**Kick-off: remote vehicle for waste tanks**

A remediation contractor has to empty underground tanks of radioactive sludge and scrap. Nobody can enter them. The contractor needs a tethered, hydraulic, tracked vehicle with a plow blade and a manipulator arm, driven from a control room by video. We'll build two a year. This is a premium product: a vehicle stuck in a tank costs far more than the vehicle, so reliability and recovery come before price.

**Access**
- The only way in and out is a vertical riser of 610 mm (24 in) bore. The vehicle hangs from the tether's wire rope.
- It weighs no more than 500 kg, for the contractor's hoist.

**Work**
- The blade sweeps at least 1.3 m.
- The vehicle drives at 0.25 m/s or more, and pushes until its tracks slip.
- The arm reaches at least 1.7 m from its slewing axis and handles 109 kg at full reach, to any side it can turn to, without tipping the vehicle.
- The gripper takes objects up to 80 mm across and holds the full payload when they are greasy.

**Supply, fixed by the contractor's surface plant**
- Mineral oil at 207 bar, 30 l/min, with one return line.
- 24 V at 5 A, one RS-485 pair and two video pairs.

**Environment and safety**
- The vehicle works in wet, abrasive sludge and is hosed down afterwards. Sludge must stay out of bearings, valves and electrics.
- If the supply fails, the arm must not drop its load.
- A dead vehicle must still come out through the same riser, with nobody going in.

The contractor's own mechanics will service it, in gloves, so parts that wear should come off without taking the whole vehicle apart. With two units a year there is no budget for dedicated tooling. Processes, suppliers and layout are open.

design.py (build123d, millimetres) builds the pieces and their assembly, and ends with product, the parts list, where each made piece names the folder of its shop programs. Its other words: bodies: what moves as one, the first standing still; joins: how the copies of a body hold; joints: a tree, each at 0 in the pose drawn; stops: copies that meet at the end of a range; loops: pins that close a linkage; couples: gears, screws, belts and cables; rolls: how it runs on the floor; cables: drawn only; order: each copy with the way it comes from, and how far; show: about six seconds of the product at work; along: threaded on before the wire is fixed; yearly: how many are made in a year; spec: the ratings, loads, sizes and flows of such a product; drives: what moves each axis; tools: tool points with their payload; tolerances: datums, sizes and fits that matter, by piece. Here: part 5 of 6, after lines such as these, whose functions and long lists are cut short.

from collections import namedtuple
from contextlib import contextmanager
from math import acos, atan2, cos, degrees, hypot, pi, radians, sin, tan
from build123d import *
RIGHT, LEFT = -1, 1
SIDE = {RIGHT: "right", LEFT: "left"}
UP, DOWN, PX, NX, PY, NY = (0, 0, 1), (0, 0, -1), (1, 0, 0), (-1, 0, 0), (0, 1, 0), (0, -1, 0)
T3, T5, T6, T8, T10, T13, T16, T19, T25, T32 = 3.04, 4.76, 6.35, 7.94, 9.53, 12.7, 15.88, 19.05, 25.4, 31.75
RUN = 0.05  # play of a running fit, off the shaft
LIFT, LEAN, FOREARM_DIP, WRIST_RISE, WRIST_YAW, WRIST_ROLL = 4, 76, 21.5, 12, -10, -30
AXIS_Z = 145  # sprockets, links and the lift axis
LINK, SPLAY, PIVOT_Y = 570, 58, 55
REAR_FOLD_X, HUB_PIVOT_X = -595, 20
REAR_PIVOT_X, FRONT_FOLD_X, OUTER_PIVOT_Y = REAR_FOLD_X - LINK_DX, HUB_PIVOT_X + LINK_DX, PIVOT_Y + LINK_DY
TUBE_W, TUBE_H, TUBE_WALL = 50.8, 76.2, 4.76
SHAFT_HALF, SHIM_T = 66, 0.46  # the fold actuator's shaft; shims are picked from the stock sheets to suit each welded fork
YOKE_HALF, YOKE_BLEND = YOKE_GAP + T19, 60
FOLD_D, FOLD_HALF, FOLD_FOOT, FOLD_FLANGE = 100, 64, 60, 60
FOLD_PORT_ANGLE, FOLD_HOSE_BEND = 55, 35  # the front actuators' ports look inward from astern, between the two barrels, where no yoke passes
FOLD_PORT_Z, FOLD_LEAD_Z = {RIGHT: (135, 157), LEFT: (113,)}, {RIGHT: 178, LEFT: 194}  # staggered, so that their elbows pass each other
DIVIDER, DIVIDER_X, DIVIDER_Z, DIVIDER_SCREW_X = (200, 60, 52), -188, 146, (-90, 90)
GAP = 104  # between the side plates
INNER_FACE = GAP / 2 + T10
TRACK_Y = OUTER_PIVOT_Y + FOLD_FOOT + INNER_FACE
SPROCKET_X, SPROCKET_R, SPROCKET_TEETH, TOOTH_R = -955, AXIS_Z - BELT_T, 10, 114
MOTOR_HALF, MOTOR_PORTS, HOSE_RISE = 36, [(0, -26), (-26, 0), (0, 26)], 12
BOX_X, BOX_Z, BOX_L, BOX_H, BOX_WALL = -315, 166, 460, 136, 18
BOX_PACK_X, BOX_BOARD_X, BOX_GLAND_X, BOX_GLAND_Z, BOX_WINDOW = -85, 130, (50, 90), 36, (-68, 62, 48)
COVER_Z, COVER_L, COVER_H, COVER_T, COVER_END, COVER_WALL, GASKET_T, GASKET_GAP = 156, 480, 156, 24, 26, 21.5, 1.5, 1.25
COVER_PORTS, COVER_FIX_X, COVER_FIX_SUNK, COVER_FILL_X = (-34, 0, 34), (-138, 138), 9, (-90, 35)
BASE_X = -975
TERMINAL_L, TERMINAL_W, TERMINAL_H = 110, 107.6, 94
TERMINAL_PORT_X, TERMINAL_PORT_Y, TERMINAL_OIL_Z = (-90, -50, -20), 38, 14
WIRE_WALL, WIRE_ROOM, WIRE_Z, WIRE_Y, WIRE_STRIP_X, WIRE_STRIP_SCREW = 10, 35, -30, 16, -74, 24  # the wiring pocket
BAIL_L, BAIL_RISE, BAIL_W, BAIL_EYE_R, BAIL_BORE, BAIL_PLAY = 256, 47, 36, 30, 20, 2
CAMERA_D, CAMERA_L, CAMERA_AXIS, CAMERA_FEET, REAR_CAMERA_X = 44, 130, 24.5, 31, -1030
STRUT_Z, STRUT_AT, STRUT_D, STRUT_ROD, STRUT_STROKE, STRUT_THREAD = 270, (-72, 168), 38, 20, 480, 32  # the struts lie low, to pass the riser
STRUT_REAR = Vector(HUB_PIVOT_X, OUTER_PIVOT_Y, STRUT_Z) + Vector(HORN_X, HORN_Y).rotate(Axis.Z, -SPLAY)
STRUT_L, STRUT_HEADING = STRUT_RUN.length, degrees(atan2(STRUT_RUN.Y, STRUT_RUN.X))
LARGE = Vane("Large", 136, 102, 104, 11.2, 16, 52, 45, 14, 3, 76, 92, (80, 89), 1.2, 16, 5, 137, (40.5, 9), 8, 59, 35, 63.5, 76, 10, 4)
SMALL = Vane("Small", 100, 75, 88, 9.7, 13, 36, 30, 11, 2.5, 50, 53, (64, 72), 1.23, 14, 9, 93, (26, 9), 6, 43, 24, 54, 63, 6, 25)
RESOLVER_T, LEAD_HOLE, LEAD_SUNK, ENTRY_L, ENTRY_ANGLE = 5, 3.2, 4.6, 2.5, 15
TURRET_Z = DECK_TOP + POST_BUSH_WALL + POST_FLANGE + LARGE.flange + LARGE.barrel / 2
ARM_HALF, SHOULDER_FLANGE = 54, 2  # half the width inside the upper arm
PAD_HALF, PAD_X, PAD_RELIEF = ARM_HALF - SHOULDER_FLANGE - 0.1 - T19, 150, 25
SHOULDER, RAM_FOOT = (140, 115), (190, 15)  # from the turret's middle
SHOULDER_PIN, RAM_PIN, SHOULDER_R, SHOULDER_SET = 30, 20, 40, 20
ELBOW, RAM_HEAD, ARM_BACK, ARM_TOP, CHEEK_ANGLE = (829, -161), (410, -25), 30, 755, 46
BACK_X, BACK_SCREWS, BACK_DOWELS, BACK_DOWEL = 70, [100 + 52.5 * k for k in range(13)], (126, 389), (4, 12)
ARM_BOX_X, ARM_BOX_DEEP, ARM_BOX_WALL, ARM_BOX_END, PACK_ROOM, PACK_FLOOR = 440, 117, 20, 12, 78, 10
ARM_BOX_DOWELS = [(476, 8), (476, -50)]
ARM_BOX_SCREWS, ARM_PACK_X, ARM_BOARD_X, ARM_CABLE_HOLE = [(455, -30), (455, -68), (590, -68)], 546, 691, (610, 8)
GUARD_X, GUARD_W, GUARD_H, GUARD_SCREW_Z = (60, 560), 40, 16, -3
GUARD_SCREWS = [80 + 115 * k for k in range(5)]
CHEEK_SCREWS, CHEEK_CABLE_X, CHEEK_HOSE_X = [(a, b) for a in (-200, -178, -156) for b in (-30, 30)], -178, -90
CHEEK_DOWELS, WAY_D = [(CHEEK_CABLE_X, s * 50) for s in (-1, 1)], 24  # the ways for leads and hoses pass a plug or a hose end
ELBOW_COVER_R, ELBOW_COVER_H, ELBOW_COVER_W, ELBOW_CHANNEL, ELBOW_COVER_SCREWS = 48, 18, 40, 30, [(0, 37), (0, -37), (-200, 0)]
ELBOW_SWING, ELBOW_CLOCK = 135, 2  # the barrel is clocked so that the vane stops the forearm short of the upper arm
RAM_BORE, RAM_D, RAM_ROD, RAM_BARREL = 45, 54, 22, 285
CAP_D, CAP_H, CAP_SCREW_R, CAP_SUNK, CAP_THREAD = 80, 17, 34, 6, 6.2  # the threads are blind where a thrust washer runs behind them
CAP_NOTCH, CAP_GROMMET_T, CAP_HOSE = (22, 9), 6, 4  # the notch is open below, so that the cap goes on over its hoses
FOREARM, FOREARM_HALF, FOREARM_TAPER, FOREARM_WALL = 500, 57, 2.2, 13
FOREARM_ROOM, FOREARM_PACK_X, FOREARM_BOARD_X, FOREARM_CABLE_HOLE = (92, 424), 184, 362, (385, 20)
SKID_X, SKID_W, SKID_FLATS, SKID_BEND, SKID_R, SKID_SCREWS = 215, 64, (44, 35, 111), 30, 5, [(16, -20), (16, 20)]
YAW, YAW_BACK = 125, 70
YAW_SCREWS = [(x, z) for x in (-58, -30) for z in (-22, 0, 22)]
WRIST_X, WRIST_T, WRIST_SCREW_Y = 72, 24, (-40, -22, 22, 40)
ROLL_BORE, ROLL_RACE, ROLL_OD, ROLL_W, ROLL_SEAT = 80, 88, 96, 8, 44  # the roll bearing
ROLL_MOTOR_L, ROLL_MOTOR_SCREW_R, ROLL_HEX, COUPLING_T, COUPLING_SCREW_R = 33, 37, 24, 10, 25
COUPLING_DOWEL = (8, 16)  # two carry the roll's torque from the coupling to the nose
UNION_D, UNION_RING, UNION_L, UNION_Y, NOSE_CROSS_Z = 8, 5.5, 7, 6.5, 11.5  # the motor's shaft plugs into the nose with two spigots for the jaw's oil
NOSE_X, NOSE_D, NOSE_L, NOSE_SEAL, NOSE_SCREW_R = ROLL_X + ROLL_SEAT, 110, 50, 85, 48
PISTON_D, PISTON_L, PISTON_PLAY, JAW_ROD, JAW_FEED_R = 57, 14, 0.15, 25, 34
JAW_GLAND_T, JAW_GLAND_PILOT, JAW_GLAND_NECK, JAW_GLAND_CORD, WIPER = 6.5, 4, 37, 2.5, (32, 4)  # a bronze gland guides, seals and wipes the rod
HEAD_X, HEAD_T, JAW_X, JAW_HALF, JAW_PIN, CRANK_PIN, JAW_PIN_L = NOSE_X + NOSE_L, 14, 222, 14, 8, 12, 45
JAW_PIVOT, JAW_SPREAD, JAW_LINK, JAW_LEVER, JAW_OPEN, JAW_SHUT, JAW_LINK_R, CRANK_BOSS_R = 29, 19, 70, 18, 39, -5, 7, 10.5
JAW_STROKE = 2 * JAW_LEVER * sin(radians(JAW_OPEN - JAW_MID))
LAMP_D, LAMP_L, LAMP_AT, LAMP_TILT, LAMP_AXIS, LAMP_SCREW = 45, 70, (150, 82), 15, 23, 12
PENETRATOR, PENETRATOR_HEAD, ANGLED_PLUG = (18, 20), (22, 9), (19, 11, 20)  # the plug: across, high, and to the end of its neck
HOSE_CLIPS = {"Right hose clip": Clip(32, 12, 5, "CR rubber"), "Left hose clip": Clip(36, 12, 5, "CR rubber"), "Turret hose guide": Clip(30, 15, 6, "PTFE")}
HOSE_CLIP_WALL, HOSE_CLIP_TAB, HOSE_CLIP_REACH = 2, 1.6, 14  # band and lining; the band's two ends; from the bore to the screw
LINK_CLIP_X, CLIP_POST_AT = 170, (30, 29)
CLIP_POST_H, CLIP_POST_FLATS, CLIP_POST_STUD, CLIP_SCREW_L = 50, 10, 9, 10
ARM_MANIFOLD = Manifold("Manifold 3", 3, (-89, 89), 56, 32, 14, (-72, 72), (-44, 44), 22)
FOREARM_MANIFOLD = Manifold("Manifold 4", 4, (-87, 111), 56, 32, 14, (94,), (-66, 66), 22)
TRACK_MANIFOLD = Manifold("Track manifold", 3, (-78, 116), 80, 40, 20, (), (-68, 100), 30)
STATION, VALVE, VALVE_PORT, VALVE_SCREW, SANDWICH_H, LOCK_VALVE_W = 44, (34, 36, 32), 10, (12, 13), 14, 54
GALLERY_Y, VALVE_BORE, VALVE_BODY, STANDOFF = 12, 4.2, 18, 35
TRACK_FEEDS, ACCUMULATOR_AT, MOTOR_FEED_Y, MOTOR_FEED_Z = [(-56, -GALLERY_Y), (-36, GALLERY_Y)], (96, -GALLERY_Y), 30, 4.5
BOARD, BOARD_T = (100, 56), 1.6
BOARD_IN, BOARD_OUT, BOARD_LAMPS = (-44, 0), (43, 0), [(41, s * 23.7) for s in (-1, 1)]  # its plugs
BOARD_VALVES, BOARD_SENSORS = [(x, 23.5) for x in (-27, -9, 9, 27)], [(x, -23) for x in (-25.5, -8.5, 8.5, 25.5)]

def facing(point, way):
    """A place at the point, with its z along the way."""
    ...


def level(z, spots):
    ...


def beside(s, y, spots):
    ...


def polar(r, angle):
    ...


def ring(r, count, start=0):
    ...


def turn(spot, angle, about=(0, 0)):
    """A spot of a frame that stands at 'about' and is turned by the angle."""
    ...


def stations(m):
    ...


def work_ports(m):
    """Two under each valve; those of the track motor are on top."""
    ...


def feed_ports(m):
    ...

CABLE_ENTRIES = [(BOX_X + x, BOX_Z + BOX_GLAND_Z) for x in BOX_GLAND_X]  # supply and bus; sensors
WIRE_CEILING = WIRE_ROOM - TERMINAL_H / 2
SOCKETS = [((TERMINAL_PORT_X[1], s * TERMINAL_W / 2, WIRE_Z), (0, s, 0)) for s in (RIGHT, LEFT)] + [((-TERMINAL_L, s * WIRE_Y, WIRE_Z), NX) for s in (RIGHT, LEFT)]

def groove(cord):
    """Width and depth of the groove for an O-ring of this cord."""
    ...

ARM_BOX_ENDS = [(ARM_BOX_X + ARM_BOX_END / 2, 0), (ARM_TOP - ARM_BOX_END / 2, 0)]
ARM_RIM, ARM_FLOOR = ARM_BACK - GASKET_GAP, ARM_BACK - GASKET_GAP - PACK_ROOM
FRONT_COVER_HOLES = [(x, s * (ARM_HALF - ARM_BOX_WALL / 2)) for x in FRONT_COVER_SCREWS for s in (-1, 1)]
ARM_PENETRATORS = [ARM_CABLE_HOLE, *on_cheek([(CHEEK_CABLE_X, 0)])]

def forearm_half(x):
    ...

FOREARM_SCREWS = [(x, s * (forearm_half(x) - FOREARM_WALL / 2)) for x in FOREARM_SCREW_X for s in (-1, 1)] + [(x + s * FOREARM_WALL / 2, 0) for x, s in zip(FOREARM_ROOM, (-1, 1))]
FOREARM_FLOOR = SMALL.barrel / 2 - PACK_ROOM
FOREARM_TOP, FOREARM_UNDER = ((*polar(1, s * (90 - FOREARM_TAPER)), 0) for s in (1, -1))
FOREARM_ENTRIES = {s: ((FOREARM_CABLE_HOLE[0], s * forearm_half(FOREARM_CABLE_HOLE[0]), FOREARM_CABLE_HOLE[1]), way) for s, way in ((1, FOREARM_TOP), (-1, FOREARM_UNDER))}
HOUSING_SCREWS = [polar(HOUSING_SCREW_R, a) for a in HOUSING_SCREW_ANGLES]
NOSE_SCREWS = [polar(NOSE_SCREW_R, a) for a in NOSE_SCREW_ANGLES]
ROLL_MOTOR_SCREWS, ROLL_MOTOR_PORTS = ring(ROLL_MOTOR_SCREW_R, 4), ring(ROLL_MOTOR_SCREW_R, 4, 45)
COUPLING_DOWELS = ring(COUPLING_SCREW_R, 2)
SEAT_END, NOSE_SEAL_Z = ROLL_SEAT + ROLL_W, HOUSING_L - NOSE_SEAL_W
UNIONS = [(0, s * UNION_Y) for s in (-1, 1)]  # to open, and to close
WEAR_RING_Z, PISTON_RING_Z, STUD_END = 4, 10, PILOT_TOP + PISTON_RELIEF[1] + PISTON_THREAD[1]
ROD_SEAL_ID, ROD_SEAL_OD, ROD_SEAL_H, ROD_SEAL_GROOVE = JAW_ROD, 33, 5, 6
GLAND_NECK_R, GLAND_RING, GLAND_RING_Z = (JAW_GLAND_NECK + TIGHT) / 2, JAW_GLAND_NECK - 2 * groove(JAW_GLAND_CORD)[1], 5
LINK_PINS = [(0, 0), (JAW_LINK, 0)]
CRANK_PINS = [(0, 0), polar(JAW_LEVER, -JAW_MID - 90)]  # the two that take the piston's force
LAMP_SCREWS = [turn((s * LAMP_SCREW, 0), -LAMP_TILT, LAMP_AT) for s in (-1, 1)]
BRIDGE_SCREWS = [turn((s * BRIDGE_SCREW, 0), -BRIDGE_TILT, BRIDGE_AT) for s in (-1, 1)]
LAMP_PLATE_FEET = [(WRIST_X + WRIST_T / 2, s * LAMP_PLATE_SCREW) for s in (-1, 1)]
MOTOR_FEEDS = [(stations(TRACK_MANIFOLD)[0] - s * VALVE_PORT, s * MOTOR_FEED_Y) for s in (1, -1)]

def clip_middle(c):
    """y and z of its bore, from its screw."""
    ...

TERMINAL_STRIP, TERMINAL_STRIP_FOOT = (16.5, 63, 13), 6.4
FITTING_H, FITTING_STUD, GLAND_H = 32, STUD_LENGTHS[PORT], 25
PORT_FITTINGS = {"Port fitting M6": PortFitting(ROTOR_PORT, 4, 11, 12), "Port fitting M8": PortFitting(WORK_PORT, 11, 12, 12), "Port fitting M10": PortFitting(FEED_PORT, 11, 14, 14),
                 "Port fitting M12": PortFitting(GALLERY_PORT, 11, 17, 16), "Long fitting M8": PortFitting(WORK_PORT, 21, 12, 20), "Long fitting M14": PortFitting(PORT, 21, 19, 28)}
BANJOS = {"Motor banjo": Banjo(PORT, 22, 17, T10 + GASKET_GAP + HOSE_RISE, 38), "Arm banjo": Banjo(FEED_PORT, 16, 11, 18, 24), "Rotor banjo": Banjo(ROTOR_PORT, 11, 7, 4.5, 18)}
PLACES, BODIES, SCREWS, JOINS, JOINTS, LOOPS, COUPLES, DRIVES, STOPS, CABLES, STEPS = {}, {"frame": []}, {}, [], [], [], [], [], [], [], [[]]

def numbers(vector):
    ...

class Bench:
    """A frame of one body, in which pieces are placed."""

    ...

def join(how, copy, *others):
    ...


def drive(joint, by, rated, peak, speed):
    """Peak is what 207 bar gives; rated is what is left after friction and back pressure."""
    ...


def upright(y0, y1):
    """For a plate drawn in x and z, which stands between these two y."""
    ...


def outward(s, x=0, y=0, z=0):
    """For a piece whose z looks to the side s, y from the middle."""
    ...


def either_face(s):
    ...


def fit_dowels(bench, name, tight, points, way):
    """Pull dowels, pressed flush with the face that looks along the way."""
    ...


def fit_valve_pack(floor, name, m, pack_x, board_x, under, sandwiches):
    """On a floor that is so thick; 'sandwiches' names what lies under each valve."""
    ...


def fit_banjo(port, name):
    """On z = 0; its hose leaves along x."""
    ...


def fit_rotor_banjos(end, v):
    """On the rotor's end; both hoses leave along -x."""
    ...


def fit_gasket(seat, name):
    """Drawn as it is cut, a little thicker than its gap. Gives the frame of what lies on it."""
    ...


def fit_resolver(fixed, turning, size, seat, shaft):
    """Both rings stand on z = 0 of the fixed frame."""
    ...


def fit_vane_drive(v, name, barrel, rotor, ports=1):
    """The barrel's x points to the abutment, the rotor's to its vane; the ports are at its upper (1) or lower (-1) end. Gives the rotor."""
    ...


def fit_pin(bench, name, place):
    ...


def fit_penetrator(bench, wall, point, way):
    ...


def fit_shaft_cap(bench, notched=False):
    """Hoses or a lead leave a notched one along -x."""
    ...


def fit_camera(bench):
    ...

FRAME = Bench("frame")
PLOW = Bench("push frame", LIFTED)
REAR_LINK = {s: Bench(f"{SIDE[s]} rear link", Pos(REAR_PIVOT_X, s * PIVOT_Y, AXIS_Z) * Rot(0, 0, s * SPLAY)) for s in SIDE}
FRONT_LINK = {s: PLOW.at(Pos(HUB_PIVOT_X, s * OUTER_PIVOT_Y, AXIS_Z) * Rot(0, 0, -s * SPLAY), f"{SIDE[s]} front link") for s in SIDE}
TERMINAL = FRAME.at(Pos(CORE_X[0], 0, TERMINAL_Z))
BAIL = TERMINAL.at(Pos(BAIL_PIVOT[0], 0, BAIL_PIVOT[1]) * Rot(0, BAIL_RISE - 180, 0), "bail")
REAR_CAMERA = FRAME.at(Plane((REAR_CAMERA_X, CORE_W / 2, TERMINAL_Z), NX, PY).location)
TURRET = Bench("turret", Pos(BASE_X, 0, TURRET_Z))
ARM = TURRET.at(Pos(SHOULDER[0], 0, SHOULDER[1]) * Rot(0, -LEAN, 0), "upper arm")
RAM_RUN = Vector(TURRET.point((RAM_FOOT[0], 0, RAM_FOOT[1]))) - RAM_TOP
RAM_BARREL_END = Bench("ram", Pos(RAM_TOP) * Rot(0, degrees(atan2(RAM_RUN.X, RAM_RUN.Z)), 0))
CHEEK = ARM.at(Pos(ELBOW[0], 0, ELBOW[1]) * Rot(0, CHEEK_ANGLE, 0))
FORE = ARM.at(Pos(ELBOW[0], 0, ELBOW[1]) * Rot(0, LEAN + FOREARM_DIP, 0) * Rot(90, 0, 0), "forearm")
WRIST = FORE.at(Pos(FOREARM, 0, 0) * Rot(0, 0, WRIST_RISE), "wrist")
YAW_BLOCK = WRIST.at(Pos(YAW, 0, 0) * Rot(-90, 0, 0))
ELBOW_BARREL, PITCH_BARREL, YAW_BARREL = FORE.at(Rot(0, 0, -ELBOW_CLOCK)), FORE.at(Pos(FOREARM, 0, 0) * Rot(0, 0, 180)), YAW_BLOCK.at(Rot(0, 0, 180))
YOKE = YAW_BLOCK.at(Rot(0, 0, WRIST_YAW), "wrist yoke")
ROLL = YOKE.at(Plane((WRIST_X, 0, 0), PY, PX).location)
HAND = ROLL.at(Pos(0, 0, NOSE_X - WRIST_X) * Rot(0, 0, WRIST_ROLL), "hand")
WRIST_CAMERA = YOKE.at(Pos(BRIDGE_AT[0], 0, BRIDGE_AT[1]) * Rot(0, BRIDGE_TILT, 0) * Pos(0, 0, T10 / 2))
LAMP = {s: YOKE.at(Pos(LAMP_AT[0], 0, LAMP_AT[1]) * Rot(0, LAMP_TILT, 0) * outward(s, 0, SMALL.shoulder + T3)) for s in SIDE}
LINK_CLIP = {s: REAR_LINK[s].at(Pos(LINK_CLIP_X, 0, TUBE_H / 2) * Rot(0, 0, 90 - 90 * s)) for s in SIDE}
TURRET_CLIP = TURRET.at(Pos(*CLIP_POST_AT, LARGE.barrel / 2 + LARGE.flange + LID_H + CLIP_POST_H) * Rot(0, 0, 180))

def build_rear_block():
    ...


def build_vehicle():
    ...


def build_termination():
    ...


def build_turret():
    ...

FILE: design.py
def build_upper_arm():
    ram, rod = RAM_BARREL_END, RAM_BARREL_END.at(Pos(0, 0, RAM_RUN.length), "ram rod")
    with ARM.group("upper arm", PX, 300):
        box = ARM.put("Arm box")
        pack = fit_valve_pack(ARM.at(Pos(0, 0, ARM_FLOOR)), "arm", ARM_MANIFOLD, ARM_PACK_X, ARM_BOARD_X, PACK_FLOOR, ["Lock valve"] * 3)
        for x, y in feed_ports(ARM_MANIFOLD):
            fit_banjo(pack.at(Pos(x, y, 0) * either_face(-1) * Rot(0, 0, 180 * (x < 0))), "Arm banjo")
        front = ARM.at(Pos(0, 0, ARM_BACK - ARM_BOX_DEEP) * either_face(-1))
        fit_penetrator(ARM, box, *beside(RIGHT, ARM_HALF, ARM_PENETRATORS[1:]), NY)
        for s in SIDE:
            with ARM.group(f"{SIDE[s]} arm plate", (0, s, 0)):
                plate = ARM.put("Arm plate", upright(s * ARM_HALF, s * (ARM_HALF + T10)))
                join("press", plate, ARM.put("Shoulder bush", outward(-s, 0, -ARM_HALF), (0, -s, 0), 20))
                join("press", plate, *ARM.put_all("Back dowel", [Pos(x, s * (ARM_HALF + T10 / 2), ARM_BACK + T5 - BACK_DOWEL[1]) for x in BACK_DOWELS], UP, 15))
            fit_dowels(ARM, "Plate dowel", plate, beside(s, ARM_HALF + T10, ARM_BOX_DOWELS), (0, s, 0))
            ARM.screws("Button", 8, 20, beside(s, ARM_HALF + T10, ARM_BOX_SCREWS), (0, s, 0))
        fit_penetrator(ARM, box, *beside(RIGHT, ARM_HALF + T10, [ARM_CABLE_HOLE]), NY)
        parts = ARM.step(ram.place_copies("Ram barrel") + rod.place_copies("Ram rod"), DOWN)
        fit_pin(ARM, "Cross pin", outward(RIGHT, RAM_HEAD[0], ARM_HALF + T10, RAM_HEAD[1]))
        back = fit_gasket(ARM.at(Pos(0, 0, ARM_RIM)), "Arm gasket")
        back.put("Arm back", way=UP)
        back.screws("Button", 5, 16, level(T5, ARM_BOX_ENDS))
        ARM.screws("Button", 5, 12, [(x, s * (ARM_HALF + T10 / 2), ARM_BACK + T5) for x in BACK_SCREWS for s in SIDE])
        front.put("Arm front", way=UP)
        front.screws("Button", 5, 10, level(T3, FRONT_COVER_HOLES))
    pin = TURRET.put("Shoulder pin", outward(RIGHT, SHOULDER[0], 0, SHOULDER[1]), NY)
    TURRET.put("Ram pin", outward(RIGHT, RAM_FOOT[0], 0, RAM_FOOT[1]), NY)
    plates = [s * (PAD_HALF + T19 / 2) for s in SIDE]
    TURRET.at(Pos(SHOULDER[0], 0, SHOULDER[1]) * Rot(0, -SHOULDER_SET, 0)).screws("Set", 6, 20, [((SHOULDER_PIN - RUN) / 2 + 20, y, 0) for y in plates], PX)
    TURRET.screws("Set", 6, 10, [(RAM_FOOT[0] + (RAM_PIN - RUN) / 2 + 10, y, RAM_FOOT[1]) for y in plates], PX)
    ends = {s: ARM.at(outward(s, 0, ARM_HALF + T10) * Rot(0, 0, 180)) for s in SIDE}
    stator = fit_resolver(ends[RIGHT].at(Pos(0, 0, 0.5)), "turret", SMALL, None, pin)
    join("glue", stator, fit_shaft_cap(ends[RIGHT], notched=True))
    fit_shaft_cap(ends[LEFT])
    guard = ARM.at(outward(RIGHT, 0, ARM_HALF + T10))
    guard.put("Hose guard", way=UP)
    guard.screws("Cap", 5, 20, [(x, GUARD_SCREW_Z, GUARD_H - 5) for x in GUARD_SCREWS])
    ARM.joint("shoulder", "turret", NY, [-107, 13])
    ram.joint("ram", "upper arm", PY, [-45, 45])
    rod.joint("ram rod", "ram", UP, [-180, 14], "slide")
    rod.loop("turret", PY)
    drive("shoulder", parts, 3300, 3650, 30)  # stretched out; upright the peak falls to 1,530 N m, and the load to 1,400

def build_forearm():
    with FORE.group("forearm", PX, 200):
        forearm = FORE.put("Forearm")
        elbow = fit_vane_drive(LARGE, "elbow", ELBOW_BARREL, CHEEK.at(Rot(90, 0, 0) * Rot(0, 0, 180)), ports=-1)
        pitch = fit_vane_drive(SMALL, "pitch", PITCH_BARREL, WRIST, ports=-1)
        pack = fit_valve_pack(FORE.at(Pos(0, 0, FOREARM_FLOOR)), "forearm", FOREARM_MANIFOLD, FOREARM_PACK_X, FOREARM_BOARD_X, PACK_FLOOR, ["Lock valve"] * 4)
        pack.screw_in("Port fitting M10", level(0, feed_ports(FOREARM_MANIFOLD)), DOWN, 35)
        fit_penetrator(FORE, forearm, *FOREARM_ENTRIES[1])
        FORE.put("Forearm socket", facing(*FOREARM_ENTRIES[-1]), FOREARM_UNDER, 12)
        cover = fit_gasket(FORE.at(Pos(0, 0, SMALL.barrel / 2)), "Forearm gasket")
        cover.put("Forearm cover", way=UP)
        cover.screws("Button", 5, 16, level(T5, FOREARM_SCREWS))
        skid = FORE.at(Plane((SKID_X, -forearm_half(SKID_X), 0), (*polar(1, FOREARM_TAPER), 0), FOREARM_UNDER).location)
        skid.put("Hose skid", way=UP)
        skid.screws("Button", 5, 10, level(T3, SKID_SCREWS))
        near = ARM_HALF + T10
        cheeks = {s: CHEEK.put("Elbow cheek", upright(s * near, s * (near + T13)), (0, s, 0)) for s in SIDE}
        join("glue", elbow, *cheeks.values())
    fit_rotor_banjos(CHEEK.at(outward(LEFT)), LARGE)
    for s in SIDE:
        fit_dowels(CHEEK, "Cheek dowel", cheeks[s], beside(s, near + T13, CHEEK_DOWELS), (0, s, 0))
        CHEEK.screws("Button", 10, 35, beside(s, near + T13, CHEEK_SCREWS), (0, s, 0))
        cover = CHEEK.at(outward(s, 0, near + T13))
        join("press", cover.put("Elbow cover", way=UP), cover.put("Elbow grommet", Pos(0, 0, ELBOW_COVER_H), UP, 30))
        cover.screws("Cap", 5, 25, level(ELBOW_COVER_H - 5, ELBOW_COVER_SCREWS))
    middle = CHEEK_ANGLE - LEAN - FOREARM_DIP - ELBOW_CLOCK
    FORE.joint("elbow", "upper arm", UP, [-ELBOW_SWING - middle, ELBOW_SWING - middle])
    drive("elbow", [forearm, elbow], 1300, 1430, 45)
    with WRIST.group("yaw drive", PX):
        block = YAW_BLOCK.put("Yaw block")
        yaw = fit_vane_drive(SMALL, "yaw", YAW_BARREL, YOKE)
    for k in (-1, 1):
        side = WRIST.at(either_face(k) * Pos(0, 0, SMALL.shoulder))
        join("glue", pitch, side.put("Pitch cheek", way=UP))
        side.screws("Button", 8, 20, [(YAW + x, y, T10) for x, y in YAW_SCREWS])
        if k < 0:
            fit_rotor_banjos(WRIST.at(either_face(k)), SMALL)
        fit_shaft_cap(side.at(Pos(0, 0, T10)), notched=k < 0)
    WRIST.joint("wrist pitch", "forearm", UP, [-90 - WRIST_RISE, 90 - WRIST_RISE])
    drive("wrist pitch", [forearm, pitch], 630, 690, 90)
    YOKE.joint("wrist yaw", "wrist", UP, [-90 - WRIST_YAW, 90 - WRIST_YAW])
    drive("wrist yaw", [block, yaw], 630, 690, 90)


def fit_finger(k):
    """In the jaw's frame x is forward, y away from the grip, z along the pins."""
    name = "upper" if k > 0 else "lower"
    jaw = HAND.at(Plane((0, 0, JAW_X - NOSE_X), UP, (-k, 0, 0)).location)
    crank = jaw.at(Location((0, JAW_PIVOT), JAW_OPEN), f"{name} crank")
    link = jaw.at(Location((0, JAW_PIVOT + JAW_SPREAD), JAW_OPEN), f"{name} link")
    finger = jaw.at(Location(turn((JAW_LINK, 0), JAW_OPEN, (0, JAW_PIVOT))), f"{name} finger")
    finger.put("Finger", way=PX)
    for bar, piece, pins in ((crank, "Jaw crank", {"Crank pin": CRANK_PINS, "Jaw pin": LINK_PINS[1:]}), (link, "Jaw link", {"Jaw pin": LINK_PINS})):
        plates = [bar.put(piece, Pos(0, 0, s * (JAW_HALF + 0.1 + T8 / 2) - T8 / 2), (0, 0, s), 40) for s in (-1, 1)]
        dowels_in = [bar.put(pin, Pos(*spot, -JAW_PIN_L / 2), UP, JAW_PIN_L + 5) for pin, spots in pins.items() for spot in spots]
        for plate in plates:
            join("press", plate, *dowels_in)
        bar.joint(bar.body, "hand", DOWN)
    finger.joint(finger.body, crank.body, UP)
    finger.at(Pos(0, JAW_SPREAD, 0)).loop(link.body, UP)
    crank.at(Pos(*CRANK_PINS[1])).loop("jaw piston", UP, type="slot", along=jaw.way(PY))


def build_hand():
    piston = HAND.at(Pos(0, 0, NOSE_L - JAW_GLAND_T - PISTON_L), "jaw piston")
    head = HAND.at(Pos(0, 0, NOSE_L))
    with ROLL.group("wrist roll", UP):
        block = ROLL.put("Wrist block")
        barrel = ROLL.at(Pos(0, 0, WRIST_T))
        motor = ROLL.step(barrel.place_copies("Roll motor case") + HAND.place_copies("Roll motor shaft", Pos(0, 0, -ROLL_SEAT)), UP)
        HAND.put_all("Union O-ring", [Pos(*spot, UNION_L / 2) for spot in UNIONS], UP, 10)
        ROLL.screws("Cap", 6, 30, level(6.5, ROLL_MOTOR_SCREWS), DOWN)
        fit_resolver(ROLL.at(Pos(0, 0, RESOLVER_T + 2) * either_face(-1)), "hand", SMALL, block, motor[1])
        with ROLL.group("nose", UP):
            housing = barrel.put("Wrist housing")
            join("press", housing, barrel.put("Nose seal", Pos(0, 0, NOSE_SEAL_Z), UP, 20))
            barrel.step(barrel.place_copies("Roll bearing outer ring", Pos(0, 0, ROLL_SEAT)) + HAND.place_copies("Roll bearing inner ring"), DOWN, 80)
            with HAND.group("plugged nose", UP):
                nose = HAND.put("Nose")
                HAND.screws("Set", 5, 6, [(0, NOSE_SEAL / 2 - 0.2, NOSE_CROSS_Z)], PY)
                join("press", nose, *HAND.put_all("Coupling dowel", [Pos(*spot, -COUPLING_DOWEL[1] / 2) for spot in COUPLING_DOWELS], DOWN, 20))
            HAND.put("Roll coupling", Pos(0, 0, -COUPLING_T), DOWN, 80)
            HAND.screws("Cap", 5, 12, level(5.5 - COUPLING_T, ring(COUPLING_SCREW_R, 4, 45)), DOWN)
        ROLL.screws("Cap", 5, 30, level(5.5, HOUSING_SCREWS), DOWN)
    for k in (-1, 1):
        side = YOKE.at(either_face(k) * Pos(0, 0, SMALL.shoulder))
        join("glue", "Small rotor-2", side.put("Yaw plate", way=UP))
        side.screws("Button", 8, 20, [(WRIST_X + WRIST_T / 2, y, T10) for y in WRIST_SCREW_Y])
        if k > 0:
            fit_rotor_banjos(YOKE, SMALL)
        fit_shaft_cap(side.at(Pos(0, 0, T10)), notched=k > 0)
    head.put("Head O-ring", Pos(0, 0, 1.5 - groove(3)[1]), UP, 20)
    with HAND.group("jaw head", UP):
        cover = head.put("Jaw head")
        with head.group("jaw gland", DOWN, 30):
            gland = head.put("Jaw gland")
            head.put("Gland O-ring", Pos(0, 0, GLAND_RING_Z), UP, 20)
            join("press", gland, head.put("Rod seal", Pos(0, 0, ROD_SEAL_GROOVE - JAW_GLAND_T) * either_face(-1), DOWN, 20), head.put("Rod wiper", Pos(0, 0, HEAD_T - WIPER[1]), UP, 20))
        join("press", cover, gland)
        piston.put("Jaw rod", Pos(0, 0, PISTON_L + JAW_GLAND_T), UP, 60)
        with piston.group("jaw piston", DOWN, 40):
            plunger = piston.put("Jaw piston")
            piston.put("Piston O-ring", Pos(0, 0, PISTON_RING_Z), UP, 40)
            piston.put("Wear ring", Pos(0, 0, WEAR_RING_Z), DOWN, 10)
    head.screws("Cap", 6, 20, level(HEAD_T - 6.5, NOSE_SCREWS))
    piston.joint("jaw", "hand", DOWN, [0, JAW_STROKE], "slide")
    for k in (-1, 1):
        fit_finger(k)
    STOPS.extend([{"joint": "jaw", "at": 0, "between": [plunger, gland]}, {"joint": "jaw", "at": JAW_STROKE, "between": [plunger, nose]}])
    HAND.joint("wrist roll", "wrist yoke", UP)
    drive("wrist roll", motor, 170, 190, 210)
    drive("jaw", [nose, plunger], 38000, 42600, 7)  # closing, which gives 4.1 kN at each finger
    for s, lamp in LAMP.items():
        out = (0, s, 0)
        with YOKE.group(f"{SIDE[s]} lamp", out):
            YOKE.put("Lamp plate", upright(s * SMALL.shoulder, s * (SMALL.shoulder + T3)))
            body = lamp.put("Lamp", way=UP)
            join("glue", body, lamp.put("Lamp glass", facing((LAMP_L / 2 - 3, 0, LAMP_AXIS), PX), PX, 10))
            YOKE.screws("Button", 5, 10, beside(s, SMALL.shoulder, LAMP_SCREWS), (0, -s, 0))
        YOKE.screws("Button", 6, 12, beside(s, SMALL.shoulder + T3, LAMP_PLATE_FEET), out)
    WRIST_CAMERA.put("Camera bridge", Pos(0, 0, -T10 / 2), UP)
    for s in SIDE:
        YOKE.screws("Button", 5, 12, beside(s, SMALL.shoulder + T3, BRIDGE_SCREWS), (0, s, 0))
    fit_camera(WRIST_CAMERA)


def fit_hose_clips():
    """Each is opened, put round its hoses and screwed shut."""
    TURRET_CLIP.screw_in("Clip post", [(0, 0, -CLIP_POST_H)], UP)
    for seat, (name, c) in zip((*LINK_CLIP.values(), TURRET_CLIP), HOSE_CLIPS.items()):
        seat.put(name, way=UP, travel=40)
        seat.screw_in(f"Clip screw M{c.screw} with thread lock", [(0, 0, HOSE_CLIP_TAB)], UP)


for stage in (build_rear_block, build_vehicle, build_termination, build_turret, build_upper_arm, build_forearm, build_hand, fit_hose_clips):
    stage()


# ---------------------------------------------------------------- hoses and cables; the fittings on bought actuators are left out

HOSE, BRAID, SLEEVE_YELLOW, LEAD, TUBE = "black rubber", "#39425f plastic", "#f0b429 plastic", "black plastic", "stainless steel"


def cable(d, finish, *legs):
    """A leg is a frame and points in it; three more numbers give the way that the cable runs at a point."""
    stations = [(bench, point) for bench, *points in legs for point in points]
    spots = [Vector(bench.point(point[:3])) for bench, point in stations]
    through = []
    for k, (bench, point) in enumerate(stations):
        chord = (spots[min(k + 1, len(spots) - 1)] - spots[k]).normalized() if k + 1 < len(spots) else Vector()
        chord += (spots[k] - spots[k - 1]).normalized() if k else Vector()
        through.append([bench.body, numbers(spots[k]), bench.way(point[3:]) if point[3:] else numbers(chord.normalized())])
    CABLES.append({"d": d, "finish": finish, "through": through})


TRACK = {s: Bench(f"{SIDE[s]} track") for s in SIDE}
BOX = {s: TRACK[s].at(Pos(0, s * TRACK_Y, 0) * outward(s, BOX_X, PACK_FLOOR - GAP / 2, BOX_Z)) for s in SIDE}
TRACK_PACK, TRACK_BOARD = ({s: BOX[s].at(Pos(x, 0, z)) for s in SIDE} for x, z in ((BOX_PACK_X, 0), (BOX_BOARD_X, STANDOFF + BOARD_T)))
ARM_PACK, ARM_BOARD = ARM.at(Pos(ARM_PACK_X, 0, ARM_FLOOR)), ARM.at(Pos(ARM_BOARD_X, 0, ARM_FLOOR + STANDOFF + BOARD_T))
FOREARM_PACK, FOREARM_BOARD = FORE.at(Pos(FOREARM_PACK_X, 0, FOREARM_FLOOR)), FORE.at(Pos(FOREARM_BOARD_X, 0, FOREARM_FLOOR + STANDOFF + BOARD_T))
STRUT_FRAME = {s: PLOW.at(Pos(STRUT_REAR.X, s * STRUT_REAR.Y, STRUT_Z) * Rot(0, 0, s * STRUT_HEADING), f"{SIDE[s]} strut") for s in SIDE}
WALL_Y, PLATE_Y, COVER_Y, CAP_Z = TRACK_Y - INNER_FACE, ARM_HALF + T10, ARM_HALF + T10 + T13, SMALL.end + BANJOS["Rotor banjo"].rise
STEM_X = -BANJOS["Rotor banjo"].reach
OUT, IN = 1, -1


def back(leg):
    """A leg, run through the other way."""
    bench, *points = leg
    return (bench, *[(*point[:3], *[-n for n in point[3:]]) for point in reversed(points)])


def fitting_l(name):
    return PORT_FITTINGS[name].neck + PORT_FITTINGS[name].end


def mouth(pack, spot, fitting, way=OUT):
    """A hose at a fitting under a manifold."""
    return (pack, (*spot, -fitting_l(fitting), 0, 0, -way))


def plug(board, spot, way=IN, high=9):
    """A lead at one of a board's plugs."""
    return (board, (*spot, high, 0, 0, way))


def socket(k, way=OUT):
    point, heading = map(Vector, SOCKETS[k])
    return (TERMINAL, (*(point + heading * GLAND_H), *(heading * way)))


def in_clip(s, out, down):
    """A hose in a rear link's clip, measured from the top of the bore."""
    c = HOSE_CLIPS[f"{SIDE[s].title()} hose clip"]
    y, z = clip_middle(c)
    return (REAR_LINK[s], (LINK_CLIP_X, s * (y + out), TUBE_H / 2 + z + c.bore / 2 - down, *PX))


def in_guide(left, up, way=1):
    """A hose in the turret's guide, measured from the middle of the bore; 1 runs forward."""
    y, z = clip_middle(HOSE_CLIPS["Turret hose guide"])
    return (TURRET_CLIP, (0, y - left, z + up, -way, 0, 0))


def wire_valves(board, pack, m, first=0):
    """Each coil's lead runs beside the valves, over their screws; the valves before 'first' have no sandwich."""
    start = Vector(board.point()) - Vector(pack.point())
    ahead = start.dot(Vector(pack.way(PX)))
    for k, (x, spot) in enumerate(zip(stations(m), BOARD_VALVES)):
        z, lane = m.high + SANDWICH_H * (k >= first) + 25, 74 - 2 * k
        cable(2, LEAD, plug(board, spot, OUT), (pack, (ahead + spot[0] - 16, 24, lane, *NX), (x + 16, 23, max(lane, z), *NX), (x, 12.5, z, *NY)))


def lay_tether():
    top = TERMINAL_H / 2
    for y, lift, d, port, high in ((-1, 0, 19, TERMINAL_PORT_X[0], FITTING_H), (1, 0, 19, TERMINAL_PORT_X[0], FITTING_H), (0, -22, 10, TERMINAL_PORT_X[1], GLAND_H)):
        coupler = [(-1595, 15 * y, 547 + lift, 1, 0, -0.3), (-1505, 15 * y, 520 + lift, 1, 0, -0.3)]
        cable(d, BRAID, (FRAME, (-2560, 15 * y, 12, *PX), (-2430, 15 * y, 45), (-2256, 15 * y, 203 + lift), (-1996, 15 * y, 460 + lift), (-1757, 15 * y, 556 + lift), coupler[0]))
        cable(d + 8, TUBE, (FRAME, *coupler))
        cable(d, HOSE, (FRAME, coupler[1], (-1390, 20 * y, 462 + lift / 2), (-1245, 32 * y, 420 + lift / 4)), (TERMINAL, (port, y * TERMINAL_PORT_Y, top + high + 70, *DOWN), (port, y * TERMINAL_PORT_Y, top + high, *DOWN)))
    for s in SIDE:  # the tether's wire rope carries the vehicle by a loop round the bail's spacer
        cable(6, TUBE, (FRAME, (-1505, 0, 498, 1, 0, -0.6)), (BAIL, *[(x, 0, z, -z * s, 0, (x - BAIL_L) * s) for x, z in (turn((17.5, 0), 14 + s * a, (BAIL_L, 0)) for a in (85, 135, 180))]))
    # In the wiring pocket, from the tether's socket by the terminal strip to each branch's socket
    x, front, rear = TERMINAL_PORT_X[1], WIRE_STRIP_X + TERMINAL_STRIP[0] / 2, WIRE_STRIP_X - TERMINAL_STRIP[0] / 2
    cable(5, LEAD, (TERMINAL, (x, 0, top - 8, *DOWN), (x, 0, WIRE_CEILING + 6, *DOWN), (front, 0, WIRE_CEILING - 8, *NX)))
    for s in SIDE:
        cable(3, LEAD, (TERMINAL, (front, 16 * s, WIRE_CEILING - 7, *PX), (x, s * (TERMINAL_W / 2 - 8), WIRE_Z, 0, s, 0)))
        cable(3, LEAD, (TERMINAL, (rear, 8 * s, WIRE_CEILING - 7, *NX), (8 - TERMINAL_L, s * WIRE_Y, WIRE_Z, *NX)))
    cable(5, LEAD, (REAR_CAMERA, (-CAMERA_L / 2 - 14, 0, CAMERA_AXIS, *NX), (-100, 0, 48), (-60, 0, 72)), (TERMINAL, (-10, 122, -25), (-120, 90, -40), (-165, 40, -34)), socket(3, IN))


def guard_way(z):
    """Along the hose guard, to the head of the penetrator behind it."""
    x, middle = ARM_CABLE_HOLE
    return (ARM, (GUARD_X[0], -PLATE_Y - 6, z, *PX), (GUARD_X[1], -PLATE_Y - 6, z, *PX), (x - PENETRATOR_HEAD[0] / 2 + 1, -PLATE_Y - 4.5, middle + (z - 14) / 2, *PX))


def lay_arm_supply():
    """A slack loop behind the vehicle lets the base turn."""
    banjo = BANJOS["Arm banjo"]
    for s in SIDE:
        y, sleeve_end = s * TERMINAL_PORT_Y, (TURRET, (-50, s * 15, 150, *PX))
        cable(16, HOSE, (TERMINAL, (-TERMINAL_L - FITTING_H, y, TERMINAL_OIL_Z, *NX)), (FRAME, (-1340, y, 180), (-1453, y, 245, -1, 0, 0.5)))
        cable(26, SLEEVE_YELLOW, (FRAME, (-1453, y, 245, -1, 0, 0.5), (-1584, y, 294), (-1608, y, 370), (-1558, 1.3 * y, 436), (-1361, 1.3 * y, 440)), (TURRET, (-195, y, 150)), sleeve_end)  # the loop lies low, to pass the riser
        cable(12, HOSE, sleeve_end, in_guide(s * 6.5, 4), (ARM, (52, s * 16, 22), (118, s * 28, 4), (190, s * 40, 0), (300, s * 40, -36), (385, s * 32, -68)),
              (ARM_PACK, (ARM_MANIFOLD.feeds[0] - banjo.reach, s * GALLERY_Y, -banjo.rise, *PX)))
    cable(8, LEAD, socket(2), (FRAME, (-1340, -10, 150), (-1560, 0, 310), (-1530, 0, 440), (-1361, 0, 440)), (TURRET, (-150, 0, 135)), in_guide(0, -9),
          (TURRET, (58, -12, 132), (74, -112, 92)), (ARM, (14, -106, 20)), guard_way(20))


def gland(s, k, way=OUT, x=0):
    return (TRACK[s], (CABLE_ENTRIES[k][0] + x, s * (WALL_Y - GLAND_H), CABLE_ENTRIES[k][1], 0, -s * way, 0))


def lift_notch(s, k):
    """Over the lift hub, and through the inner plate's notch to the lift actuator."""
    y = TRACK_Y - 30 - 11 * k
    return (TRACK[s], (-100, s * (568 - 10 * k), 215), (-40, s * (572 - 10 * k), 236), (80, s * 584, 236 - 9 * k), (126 + 9 * k, s * 590, 218 - 9 * k), (124 + 9 * k, s * (y - 3), 226), (88, s * y, 226),
            (50, s * y, AXIS_Z + 49, -1, 0, -1))


def behind_fold(s, z):
    """Midway between the front yokes, and round to a port of a front fold actuator."""
    astern, inward = polar(1, FOLD_PORT_ANGLE)
    x, y = FRONT_FOLD_X - astern * FOLD_D / 2, PIVOT_Y - inward * FOLD_D / 2
    return (PLOW, (x - inward * FOLD_HOSE_BEND, s * (y - (1 - astern) * FOLD_HOSE_BEND), z, *PX), (x, s * y, z, astern, s * inward, 0))


def lay_track_hoses(s):
    track, box, pack, board = TRACK[s], BOX[s], TRACK_PACK[s], TRACK_BOARD[s]
    # Pressure, return and the lead follow the rear link from its clip, so their arch folds with it; its top lies low, to pass the riser
    over = {LEFT: [[(322, 36, 152), (496, 48, 258)], [(328, 20, 178), (468, 22, 298)], [(330, 32, 180), (480, 54, 296)]],
            RIGHT: [[(462, -38, 92)], [(452, -20, 94)], [(440, -10, 130)]]}[s]
    down = {LEFT: [[(-536, 588, 360), (-406, 486, 258)], [(-574, 588, 424), (-516, 562, 344), (-484, 484, 234)], [(-562, 574, 412), (-396, 566, 252), (-314, 520, 180)]],
            RIGHT: [[(-594, -528, 288), (-470, -478, 228)], [(-596, -518, 268), (-474, -494, 228)], [(-522, -560, 228), (-404, -528, 208), (-298, -518, 168)]]}[s]
    behind = [[(-1162, s * 94, 326), (-1146, s * 170, 310), (-1074, s * 168, 224), (-906, s * 70, 246)], [(-1110 + 10 * s, s * 18, 362), (-1140, s * 110, 328), (-1082, s * 136, 248), (-880, s * 70, 262)],
              [(-1040, s * 150, 112), (-986, s * 142, 198), (-910, s * 80, 246)]]
    arch = [[(FRAME, *behind[k]), in_clip(s, *spot), (REAR_LINK[s], *over[k]), (track, *down[k])] for k, spot in enumerate(((8, 16), (-8, 16), (0, 5)))]
    for k, gallery in enumerate((s, -s)):
        cable(16, BRAID, (TERMINAL, (TERMINAL_PORT_X[k + 1], gallery * TERMINAL_PORT_Y, TERMINAL_H / 2 + FITTING_H, *UP)), *arch[k], mouth(pack, TRACK_FEEDS[gallery == LEFT], "Long fitting M14", IN))
    cable(8, LEAD, socket(s == LEFT), *arch[2], gland(s, 0, IN))
    banjo, cover = BANJOS["Motor banjo"], track.at(Pos(0, s * TRACK_Y, 0) * outward(s, BOX_X, INNER_FACE + GASKET_GAP + HOSE_RISE, COVER_Z))
    y = s * (TRACK_Y + GAP / 2 + banjo.rise)
    for (dx, dz), z, sag in zip(MOTOR_PORTS, COVER_PORTS, (-44, -30, -24)):
        cable(14, HOSE, (track, (SPROCKET_X + dx + banjo.reach, y, AXIS_Z + dz, *PX), (-760, y + s * 3, COVER_Z + z + sag), (BOX_X - COVER_L / 2 - FITTING_H, y, COVER_Z + z, *PX)))
    # Under the lid, from the manifold to the inner ends of those three ports
    port = lambda k: (cover, (COVER_END + FITTING_H - COVER_L / 2, COVER_PORTS[k], 0, *NX))
    for k, spot in zip((2, 0), MOTOR_FEEDS):
        cable(9, HOSE, (pack, (*spot, TRACK_MANIFOLD.high + fitting_l("Port fitting M10"), *UP)), port(k))
    cable(6, HOSE, (pack, (TRACK_MANIFOLD.ends[0] - fitting_l("Port fitting M12"), GALLERY_Y, TRACK_MANIFOLD.gallery, *NX), (-122, 10, 40, *UP), (-98, 5, 72), (-74, 5 * s, 96, *UP)), port(1))
    strut_port = polar(STRUT_D / 2, 90 - s * 45)
    for k, spot in enumerate(work_ports(TRACK_MANIFOLD)[2:]):
        cable(8, HOSE, mouth(pack, spot, "Long fitting M8"), (track, (-320 + 8 * k, s * (528 + 10 * k), 135), (-215, s * (515 + 10 * k), 112), (-125, s * (515 + 10 * k), 160), (-70 - 8 * k, s * (560 + 8 * k), 254 + 12 * k)),
              (STRUT_FRAME[s], (6 * k - 22, s * (28 + 6 * k), 26 - 6 * k), (54 + 20 * k, s * (54 - 8 * k), 52 + 6 * k), (125 + 25 * k, *strut_port, 0, -s, -1)))
    wire_valves(board, pack, TRACK_MANIFOLD, first=1)
    through = lambda k, x=0, y=0: (box, *[(BOX_GLAND_X[k] + x, y - s * BOX_GLAND_Z, z, *UP) for z in (-PACK_FLOOR - T10 - GLAND_H, 30)])
    cable(8, LEAD, through(0), (board, (-64, -s * 20, 42)), plug(board, BOARD_IN, high=16))
    # A four-hole insert in the second gland takes the leads of the sensors in strut, lift actuator and both fold actuators
    sensors = [[(STRUT_FRAME[s], (105, *strut_port, 0, s, 1), (54, s * 36, 32), (-20, s * 22, 16)), (track, (-80, s * 554, 254), (-170, s * 548, 225))],
               [back(lift_notch(s, -1)), (track, (-180, s * 552, 212))],
               [(track, (REAR_FOLD_X + FOLD_D / 2, s * OUTER_PIVOT_Y, 195, *PX), (-480, s * 545, 222), (-290, s * 545, 226))],
               [back(behind_fold(s, FOLD_LEAD_Z[s])), (FRONT_LINK[s], *[(x, -s * 38, 24) for x in (480, 380, 140)]), (track, (-32, s * 492, 180), (-165, s * 538, 198))]]
    for k, (way, spot, hole) in enumerate(zip(sensors, BOARD_SENSORS, ring(2.5, 4)), -1):
        cable(3, LEAD, *way, through(1, *hole), (board, (-34 + 3 * k, -s * 30, 22 + 3 * k), (spot[0] - 4, spot[1] + 8, 26 + 3 * k)), plug(board, spot))

def lay_frame_hoses():
    """The right valve box feeds the fold actuators through the flow divider; the left one feeds the lift actuators side by side."""
    right, left, rear, front = TRACK[RIGHT], TRACK[LEFT], REAR_LINK, FRONT_LINK
    along = lambda y, z, xs: [(x, y, z) for x in xs]
    ports = work_ports(TRACK_MANIFOLD)[:2]
    section = lambda k, row: (DIVIDER_X + 28 * (k - 1.5), 14 + 24 * row - WALL_Y, DIVIDER_Z - DIVIDER[1] / 2, *DOWN)
    for k, spot in enumerate(ports):
        cable(10, HOSE, mouth(TRACK_PACK[RIGHT], spot, "Long fitting M8"), (right, (-350, -502 - 14 * k, 168), (-245 - 20 * k, -492 - 12 * k, 160), (DIVIDER_X + 15 - 30 * k, DIVIDER[2] - WALL_Y, DIVIDER_Z + 14 - 14 * k, *NY)))
    port = lambda s, row: (REAR_FOLD_X + FOLD_D / 2, s * OUTER_PIVOT_Y, 110 + 55 * row, *NX)
    between_yokes = (FRONT_FOLD_X - 92, -15)
    for row in (0, 1):
        y = 14 + 24 * row - WALL_Y
        cable(10, HOSE, (right, section(0, row), (-265, y + 2, 84, *NX), (-400, y + 12 + 22 * row, 88 + 8 * row), (-495, -538 + 6 * row, 102 + 40 * row), port(RIGHT, row)))
        arch = [[(rear[LEFT], (332, 38, 140), (496, 46, 238)), (left, (-582, 554, 326), (-502, 512, 222), port(LEFT, 0))],
                [(rear[LEFT], (326, 28, 144), (492, 28, 238)), (left, (-574, 556, 332), (-498, 520, 238), port(LEFT, 1))]][row]
        cable(10, HOSE, (right, section(1, row), (-245, y + 8, 68, *NX), (-400, -510 + 12 * row, 80), (-500, -480 - 8 * row, 60 + 20 * row)),
              (rear[RIGHT], (490 + 6 * row, 54 - 4 * row, 8 * row - 86), *along(44, 18 * row - 8, (330, 200)), (134 + 10 * row, 34, 16 * row - 20)),
              (FRAME, (12 * row - 818, 15, 190 - 6 * row)), (rear[LEFT], (94 + 18 * row, 0, 55)), in_clip(LEFT, 5 - 10 * row, 29), *arch)
        cable(10, HOSE, (right, section(2, row), (-105, y + 50, 72), (-28, -462 - 8 * row, 108 + 14 * row)), (front[RIGHT], *along(42, 14 * row - 8, (140, 380)), (440, 46, 14 * row - 8)),
              (PLOW, (*between_yokes, FOLD_PORT_Z[RIGHT][row])), behind_fold(RIGHT, FOLD_PORT_Z[RIGHT][row]))
        end = [(front[LEFT], (LINK - 80, -48, 80), (LINK - 34, -16, 112), (LINK, 0, YOKE_HALF + 4, *DOWN), (LINK, 0, SHAFT_HALF, *DOWN))] if row else [behind_fold(LEFT, *FOLD_PORT_Z[LEFT])]
        cable(10, HOSE, (right, section(3, row), (-76, y + 56, 66), (-12, -468 - 8 * row, 84 + 10 * row)), (front[RIGHT], *along(48, 12 * row - 32, (140, 380, 450))),
              (PLOW, (FRONT_FOLD_X - 115, 0, 135) if row else (*between_yokes, *FOLD_PORT_Z[LEFT])), *end)
    for k, spot in enumerate(ports):
        cable(8, HOSE, mouth(TRACK_PACK[LEFT], spot, "Long fitting M8"), (left, (-375 + 10 * k, 522 + 10 * k, 115), (-229, 545 + 10 * k, 88), (-140, 560 - 10 * k, 130)), lift_notch(LEFT, k))
        past = lambda s: (TRACK[s], (-300, s * (582 - 10 * k), 238), (-560, s * (586 - 8 * k), 241), (-660, s * 572, 225))
        outside = lambda s, xs: (rear[s], *along(s * 42, 12 * k, xs))
        cable(8, HOSE, back(lift_notch(LEFT, k)), past(LEFT), outside(LEFT, (400, 150)), (FRAME, (-915, 140, 80 - 9 * k), (-880, 0, 70 - 9 * k), (-915, -140, 80 - 9 * k)),
              outside(RIGHT, (150, 400)), back(past(RIGHT)), lift_notch(RIGHT, k))


def far_cover_way(z):
    """From the end of the arm's box, through the far cheek and along the channel of its cover."""
    return (CHEEK, (CHEEK_HOSE_X - 11, 27, z), (CHEEK_HOSE_X - 2, PLATE_Y, z, *PY), (CHEEK_HOSE_X + 18, COVER_Y + 8, z, *PX))


def lay_arm_hoses():
    banjo, ports = BANJOS["Arm banjo"], work_ports(ARM_MANIFOLD)

    def lane(spot, way, y, to):
        return (ARM_PACK, mouth(ARM_PACK, spot, "Port fitting M8")[1], (spot[0] + 14 * way, y, -35, way, 0, 0), (to, y, -35, way, 0, 0))

    for k, s in enumerate(SIDE):
        # The base's hoses pass close behind the shoulder pin, and lie in a flat slack loop behind the guide, which pays out as the arm goes down
        cable(4, HOSE, lane(ports[k], -1, 2.5 * s, -105), (ARM, (385, s * 45, -78), (300, s * 50, -48, -1, 0, 0.5), (190, s * 49, 14, -1, -0.1 * s, 0.3), (115, s * 26, 24), (42, s * 7, 26, *NX)),
              in_guide(s * 8, -7, -1), (TURRET, (-28, s * 22, 136), (-28, s * 60, 140), (8, s * 58, 136)),
              (FRAME, (BASE_X, s * LARGE.gallery, TURRET_Z + LARGE.end + fitting_l("Port fitting M6"), *DOWN)))
        to = 60 + 190 * k
        cable(4, HOSE, lane(ports[2 + k], -1, 7 * s, -105), (RAM_BARREL_END, (-44, 7 * s, 20, *UP), (-42, 5 * s, to - 18, *UP), (-RAM_D / 2, 0, to, *PX)))
        cable(4, HOSE, lane(ports[4 + k], 1, 2.5 * s, 190), far_cover_way(7.5 * s), (CHEEK, (STEM_X, LARGE.end + BANJOS["Rotor banjo"].rise, s * LARGE.gallery, *PX)))
        # Pressure and return of the forearm come out of the far elbow cover, lie along its top, and turn back to its manifold
        centre = (CHEEK, (-5, COVER_Y + ELBOW_COVER_H, 4 * s, *PY))
        cable(5, HOSE, (ARM_PACK, (ARM_MANIFOLD.feeds[1] + banjo.reach, s * GALLERY_Y, -banjo.rise, *PX), (185, 8 * s + 4, -26)), far_cover_way(2.6 * s), (CHEEK, (-22, COVER_Y + 4, 2.6 * s, *PX)), centre)
        cable(8, BRAID, centre, (FORE, (35, 20 + 6 * s, -126), (85, 68, -85 + 8 * s), (150, forearm_half(150) + 8, 12 * s - 6, *PX), (310, forearm_half(310) + 8, 12 * s - 6, *PX), (368 + 6 * s, 56, -38 + 8 * s),
                                     (372 + 6 * s, 22 + 10 * s, -82), (320, 12 * s, -92)), mouth(FOREARM_PACK, feed_ports(FOREARM_MANIFOLD)[k], "Port fitting M10", IN))
    wire_valves(ARM_BOARD, ARM_PACK, ARM_MANIFOLD)
    (x, z), (cheek_x, cheek_z) = ARM_PENETRATORS
    inside = lambda dz: (ARM, (x, PENETRATOR[1] - PLATE_Y, z + dz, *PY), (x + 3, -32, z + dz))
    cable(5, LEAD, inside(3), (ARM, (x + 20, -22, 21)), plug(ARM_BOARD, BOARD_IN, high=16))
    for dz, spot in zip((-1.5, -4.5), BOARD_SENSORS):
        cable(3, LEAD, inside(dz), (ARM_BOARD, (spot[0] - 16, -25, 24 + dz, *PX)), plug(ARM_BOARD, spot))
    cable(5, LEAD, plug(ARM_BOARD, BOARD_OUT, OUT, 16), (ARM_BOARD, (40, -16, 32), (34, -30.8, 12, *DOWN), (32, -28, -8), (26, -19, -20)), (ARM, (cheek_x, PENETRATOR[1] - ARM_HALF, cheek_z, *NY)))
    cable(3, LEAD, resolver_lead(TURRET, LARGE), (TURRET, (86, -4, 80), (74, -46, 106), (102, -86, 112)), (ARM, (26, -90, 14)), guard_way(13))
    cable(3, LEAD, (ARM, *[(x, -PLATE_Y - CAP_HOSE, SMALL.gallery, *PX) for x in (SMALL.recess / 2 - 1, CAP_D / 2)]), guard_way(8))


def resolver_lead(barrel, v):
    return (barrel, *[(r, 0, v.barrel / 2 + v.flange - LEAD_SUNK, *PX) for r in (v.recess / 2, v.outside / 2)])


def pitch_way(k):
    """Across the axis of wrist pitch on the far side, which keeps a hose's length, and in a slack loop up to the yaw drive."""
    lane, layer = 4.5 * (k % 5 - 2), 4.5 * (k // 5)
    return (FORE, (FOREARM - 55, 14 + lane, -86 - layer), (FOREARM, lane, -88 - layer)), (WRIST, (48 - lane, 38 + lane, -92 - layer), (52 - lane, 104 + lane, -52 - layer))


def lay_wrist_hoses():
    ports, (head, entry) = work_ports(FOREARM_MANIFOLD), (FORE.at(facing(*spot)) for spot in FOREARM_ENTRIES.values())

    def bundle(k):
        y, z = 24 + 4.5 * (k % 4), -35 - 4.5 * (k // 4)
        return (FOREARM_PACK, mouth(FOREARM_PACK, ports[k], "Port fitting M8")[1], (ports[k][0] + 12, 10, z), (ports[k][0] + 40, y, z, *PX), (170, y, z, *PX))

    for k, s in enumerate(SIDE):
        cable(4, HOSE, bundle(6 + k), (FORE, (385 - 3 * s, 78, -72), (400, 122 + 3 * s, -72), (428 + 3 * s, 84, -CAP_Z - 3)),
              (WRIST, (-CAP_D / 2 - 22, 14 + 4 * s, -CAP_Z), *[(x, s * SMALL.gallery, -CAP_Z, *PX) for x in (-CAP_D / 2, STEM_X)]))
        cable(4, HOSE, bundle(4 + k), *pitch_way(k), (WRIST, (40 + 3 * s, 122, 0), (36 + 3 * s, 92, 14)), (YOKE, *[(x, s * SMALL.gallery, CAP_Z, *PX) for x in (-CAP_D / 2, STEM_X)]))
    # Roll and jaw: across the axis of wrist yaw, and down the back of the wrist block
    gap = WRIST_X - 2.5
    for k, (y, z) in enumerate(ROLL_MOTOR_PORTS):
        s, far = (1 if y > 0 else -1), 4.5 * (z < 0)
        cable(4, HOSE, bundle(k), *pitch_way(k + 2), (YOKE, (0, s * (2.5 + far), 86), (46, s * (36 + far), 80), (64, s * (54 + far), 64), (gap, s * (54 + far), 44, *DOWN), (gap - 1, y + s * 16, z + 5), (WRIST_X + 1, y + s, z, 1, -s, 0)),
              (ROLL, (y, z, WRIST_T, *UP)))
    # The supply's lead is threaded through cheek and cover by its plug; the wrist's leads end on the forearm's penetrator. All go on inside to the board
    cable(8, LEAD, (CHEEK, (CHEEK_CABLE_X, -ARM_HALF - PENETRATOR_HEAD[1], 0, *NY), (CHEEK_CABLE_X + 3, -COVER_Y - 2, 0), (CHEEK_CABLE_X + 20, -COVER_Y - 9, 0, *PX), (-24, -COVER_Y - 5, 0, *PX), (0, -COVER_Y - ELBOW_COVER_H, 0, *NY)),
          (FORE, (25, 22, 122), (62, 4, 104), (105, -12, 68), (241, -38, 59), (320, -58, 48)), (entry, (-ANGLED_PLUG[2], 0, 4 + ANGLED_PLUG[1] / 2, *PX)))
    onto = lambda x, y: (head, (x, y, PENETRATOR_HEAD[1], *DOWN))
    fork = (YOKE, (-25, 10, 126, -1, 0.4, 0))  # the lamps' leads are moulded into the camera's here
    cable(6, LEAD, (WRIST_CAMERA, (-CAMERA_L / 2 - 14, 0, CAMERA_AXIS, *NX)), fork, *map(back, pitch_way(9)[::-1]), (FORE, (412, 76, -40)), onto(3, 0))
    for s in SIDE:
        cable(4, LEAD, (LAMP[s], (-LAMP_L / 2, 0, LAMP_AXIS, *NX)), (YOKE, (65, s * 68, 106), (12, s * 32, 116)), fork)
    cable(3, LEAD, resolver_lead(ELBOW_BARREL, LARGE), (FORE, (110, 30, 57), (170, 59, 53), (300, 56, 38), (362, 66, 24)), onto(-5, -3))
    cable(3, LEAD, resolver_lead(PITCH_BARREL, SMALL), (FORE, (442, 9, 50.5), (441, 44, 49), (412, 70, 32)), onto(0, -6))
    cable(3, LEAD, resolver_lead(YAW_BARREL, SMALL), (WRIST, (62, 66, -12)), *map(back, pitch_way(8)[::-1]), (FORE, (404, 70, -36)), onto(-2, 5))
    cable(3, LEAD, (ROLL, (0, SMALL.recess / 2 - 3, 2, *DOWN)), (YOKE, (gap - 4, 12, 40), (gap - 2, 46, 48), (58, 60, 66), (40, 46, 82), (0, 12, 86)), *map(back, pitch_way(7)[::-1]), (FORE, (398, 68, -36)), onto(-5, 2))
    wire_valves(FOREARM_BOARD, FOREARM_PACK, FOREARM_MANIFOLD)
    inside = lambda x, y: (head, (x, y, -PENETRATOR[1], *DOWN))
    cable(5, LEAD, (entry, (0, 0, -8, *DOWN), (0, 0, -PENETRATOR[1], *DOWN)), (FOREARM_BOARD, (-8, -6, 32)), plug(FOREARM_BOARD, BOARD_IN, high=16))
    cable(4, LEAD, inside(4, 0), (FOREARM_BOARD, (35, 8, 30)), plug(FOREARM_BOARD, BOARD_OUT, high=16))
    for k, spot in enumerate(BOARD_SENSORS + BOARD_LAMPS):
        cable(2.5, LEAD, inside(*polar(5, 60 + 48 * k)), (FOREARM_BOARD, (0.6 * spot[0] + 9, 0.5 * spot[1], 25 + k)), plug(FOREARM_BOARD, spot))


lay_tether()
lay_arm_supply()
for s in SIDE:
    lay_track_hoses(s)
lay_frame_hoses()
lay_arm_hoses()
lay_wrist_hoses()


# ---------------------------------------------------------------- the parts list

ALUMINIUM, STEEL, STAINLESS = "aluminium 6061-T6", "structural steel S355", "stainless steel 304"
ALLOY = "alloy steel 42CrMo4"  # bought quenched and tempered, yield 750 MPa
TITANIUM = "titanium grade 2"
YELLOW, BLACK, BLASTED = "#f2cf1d paint", "black anodised aluminium", "#9b9299 titanium"
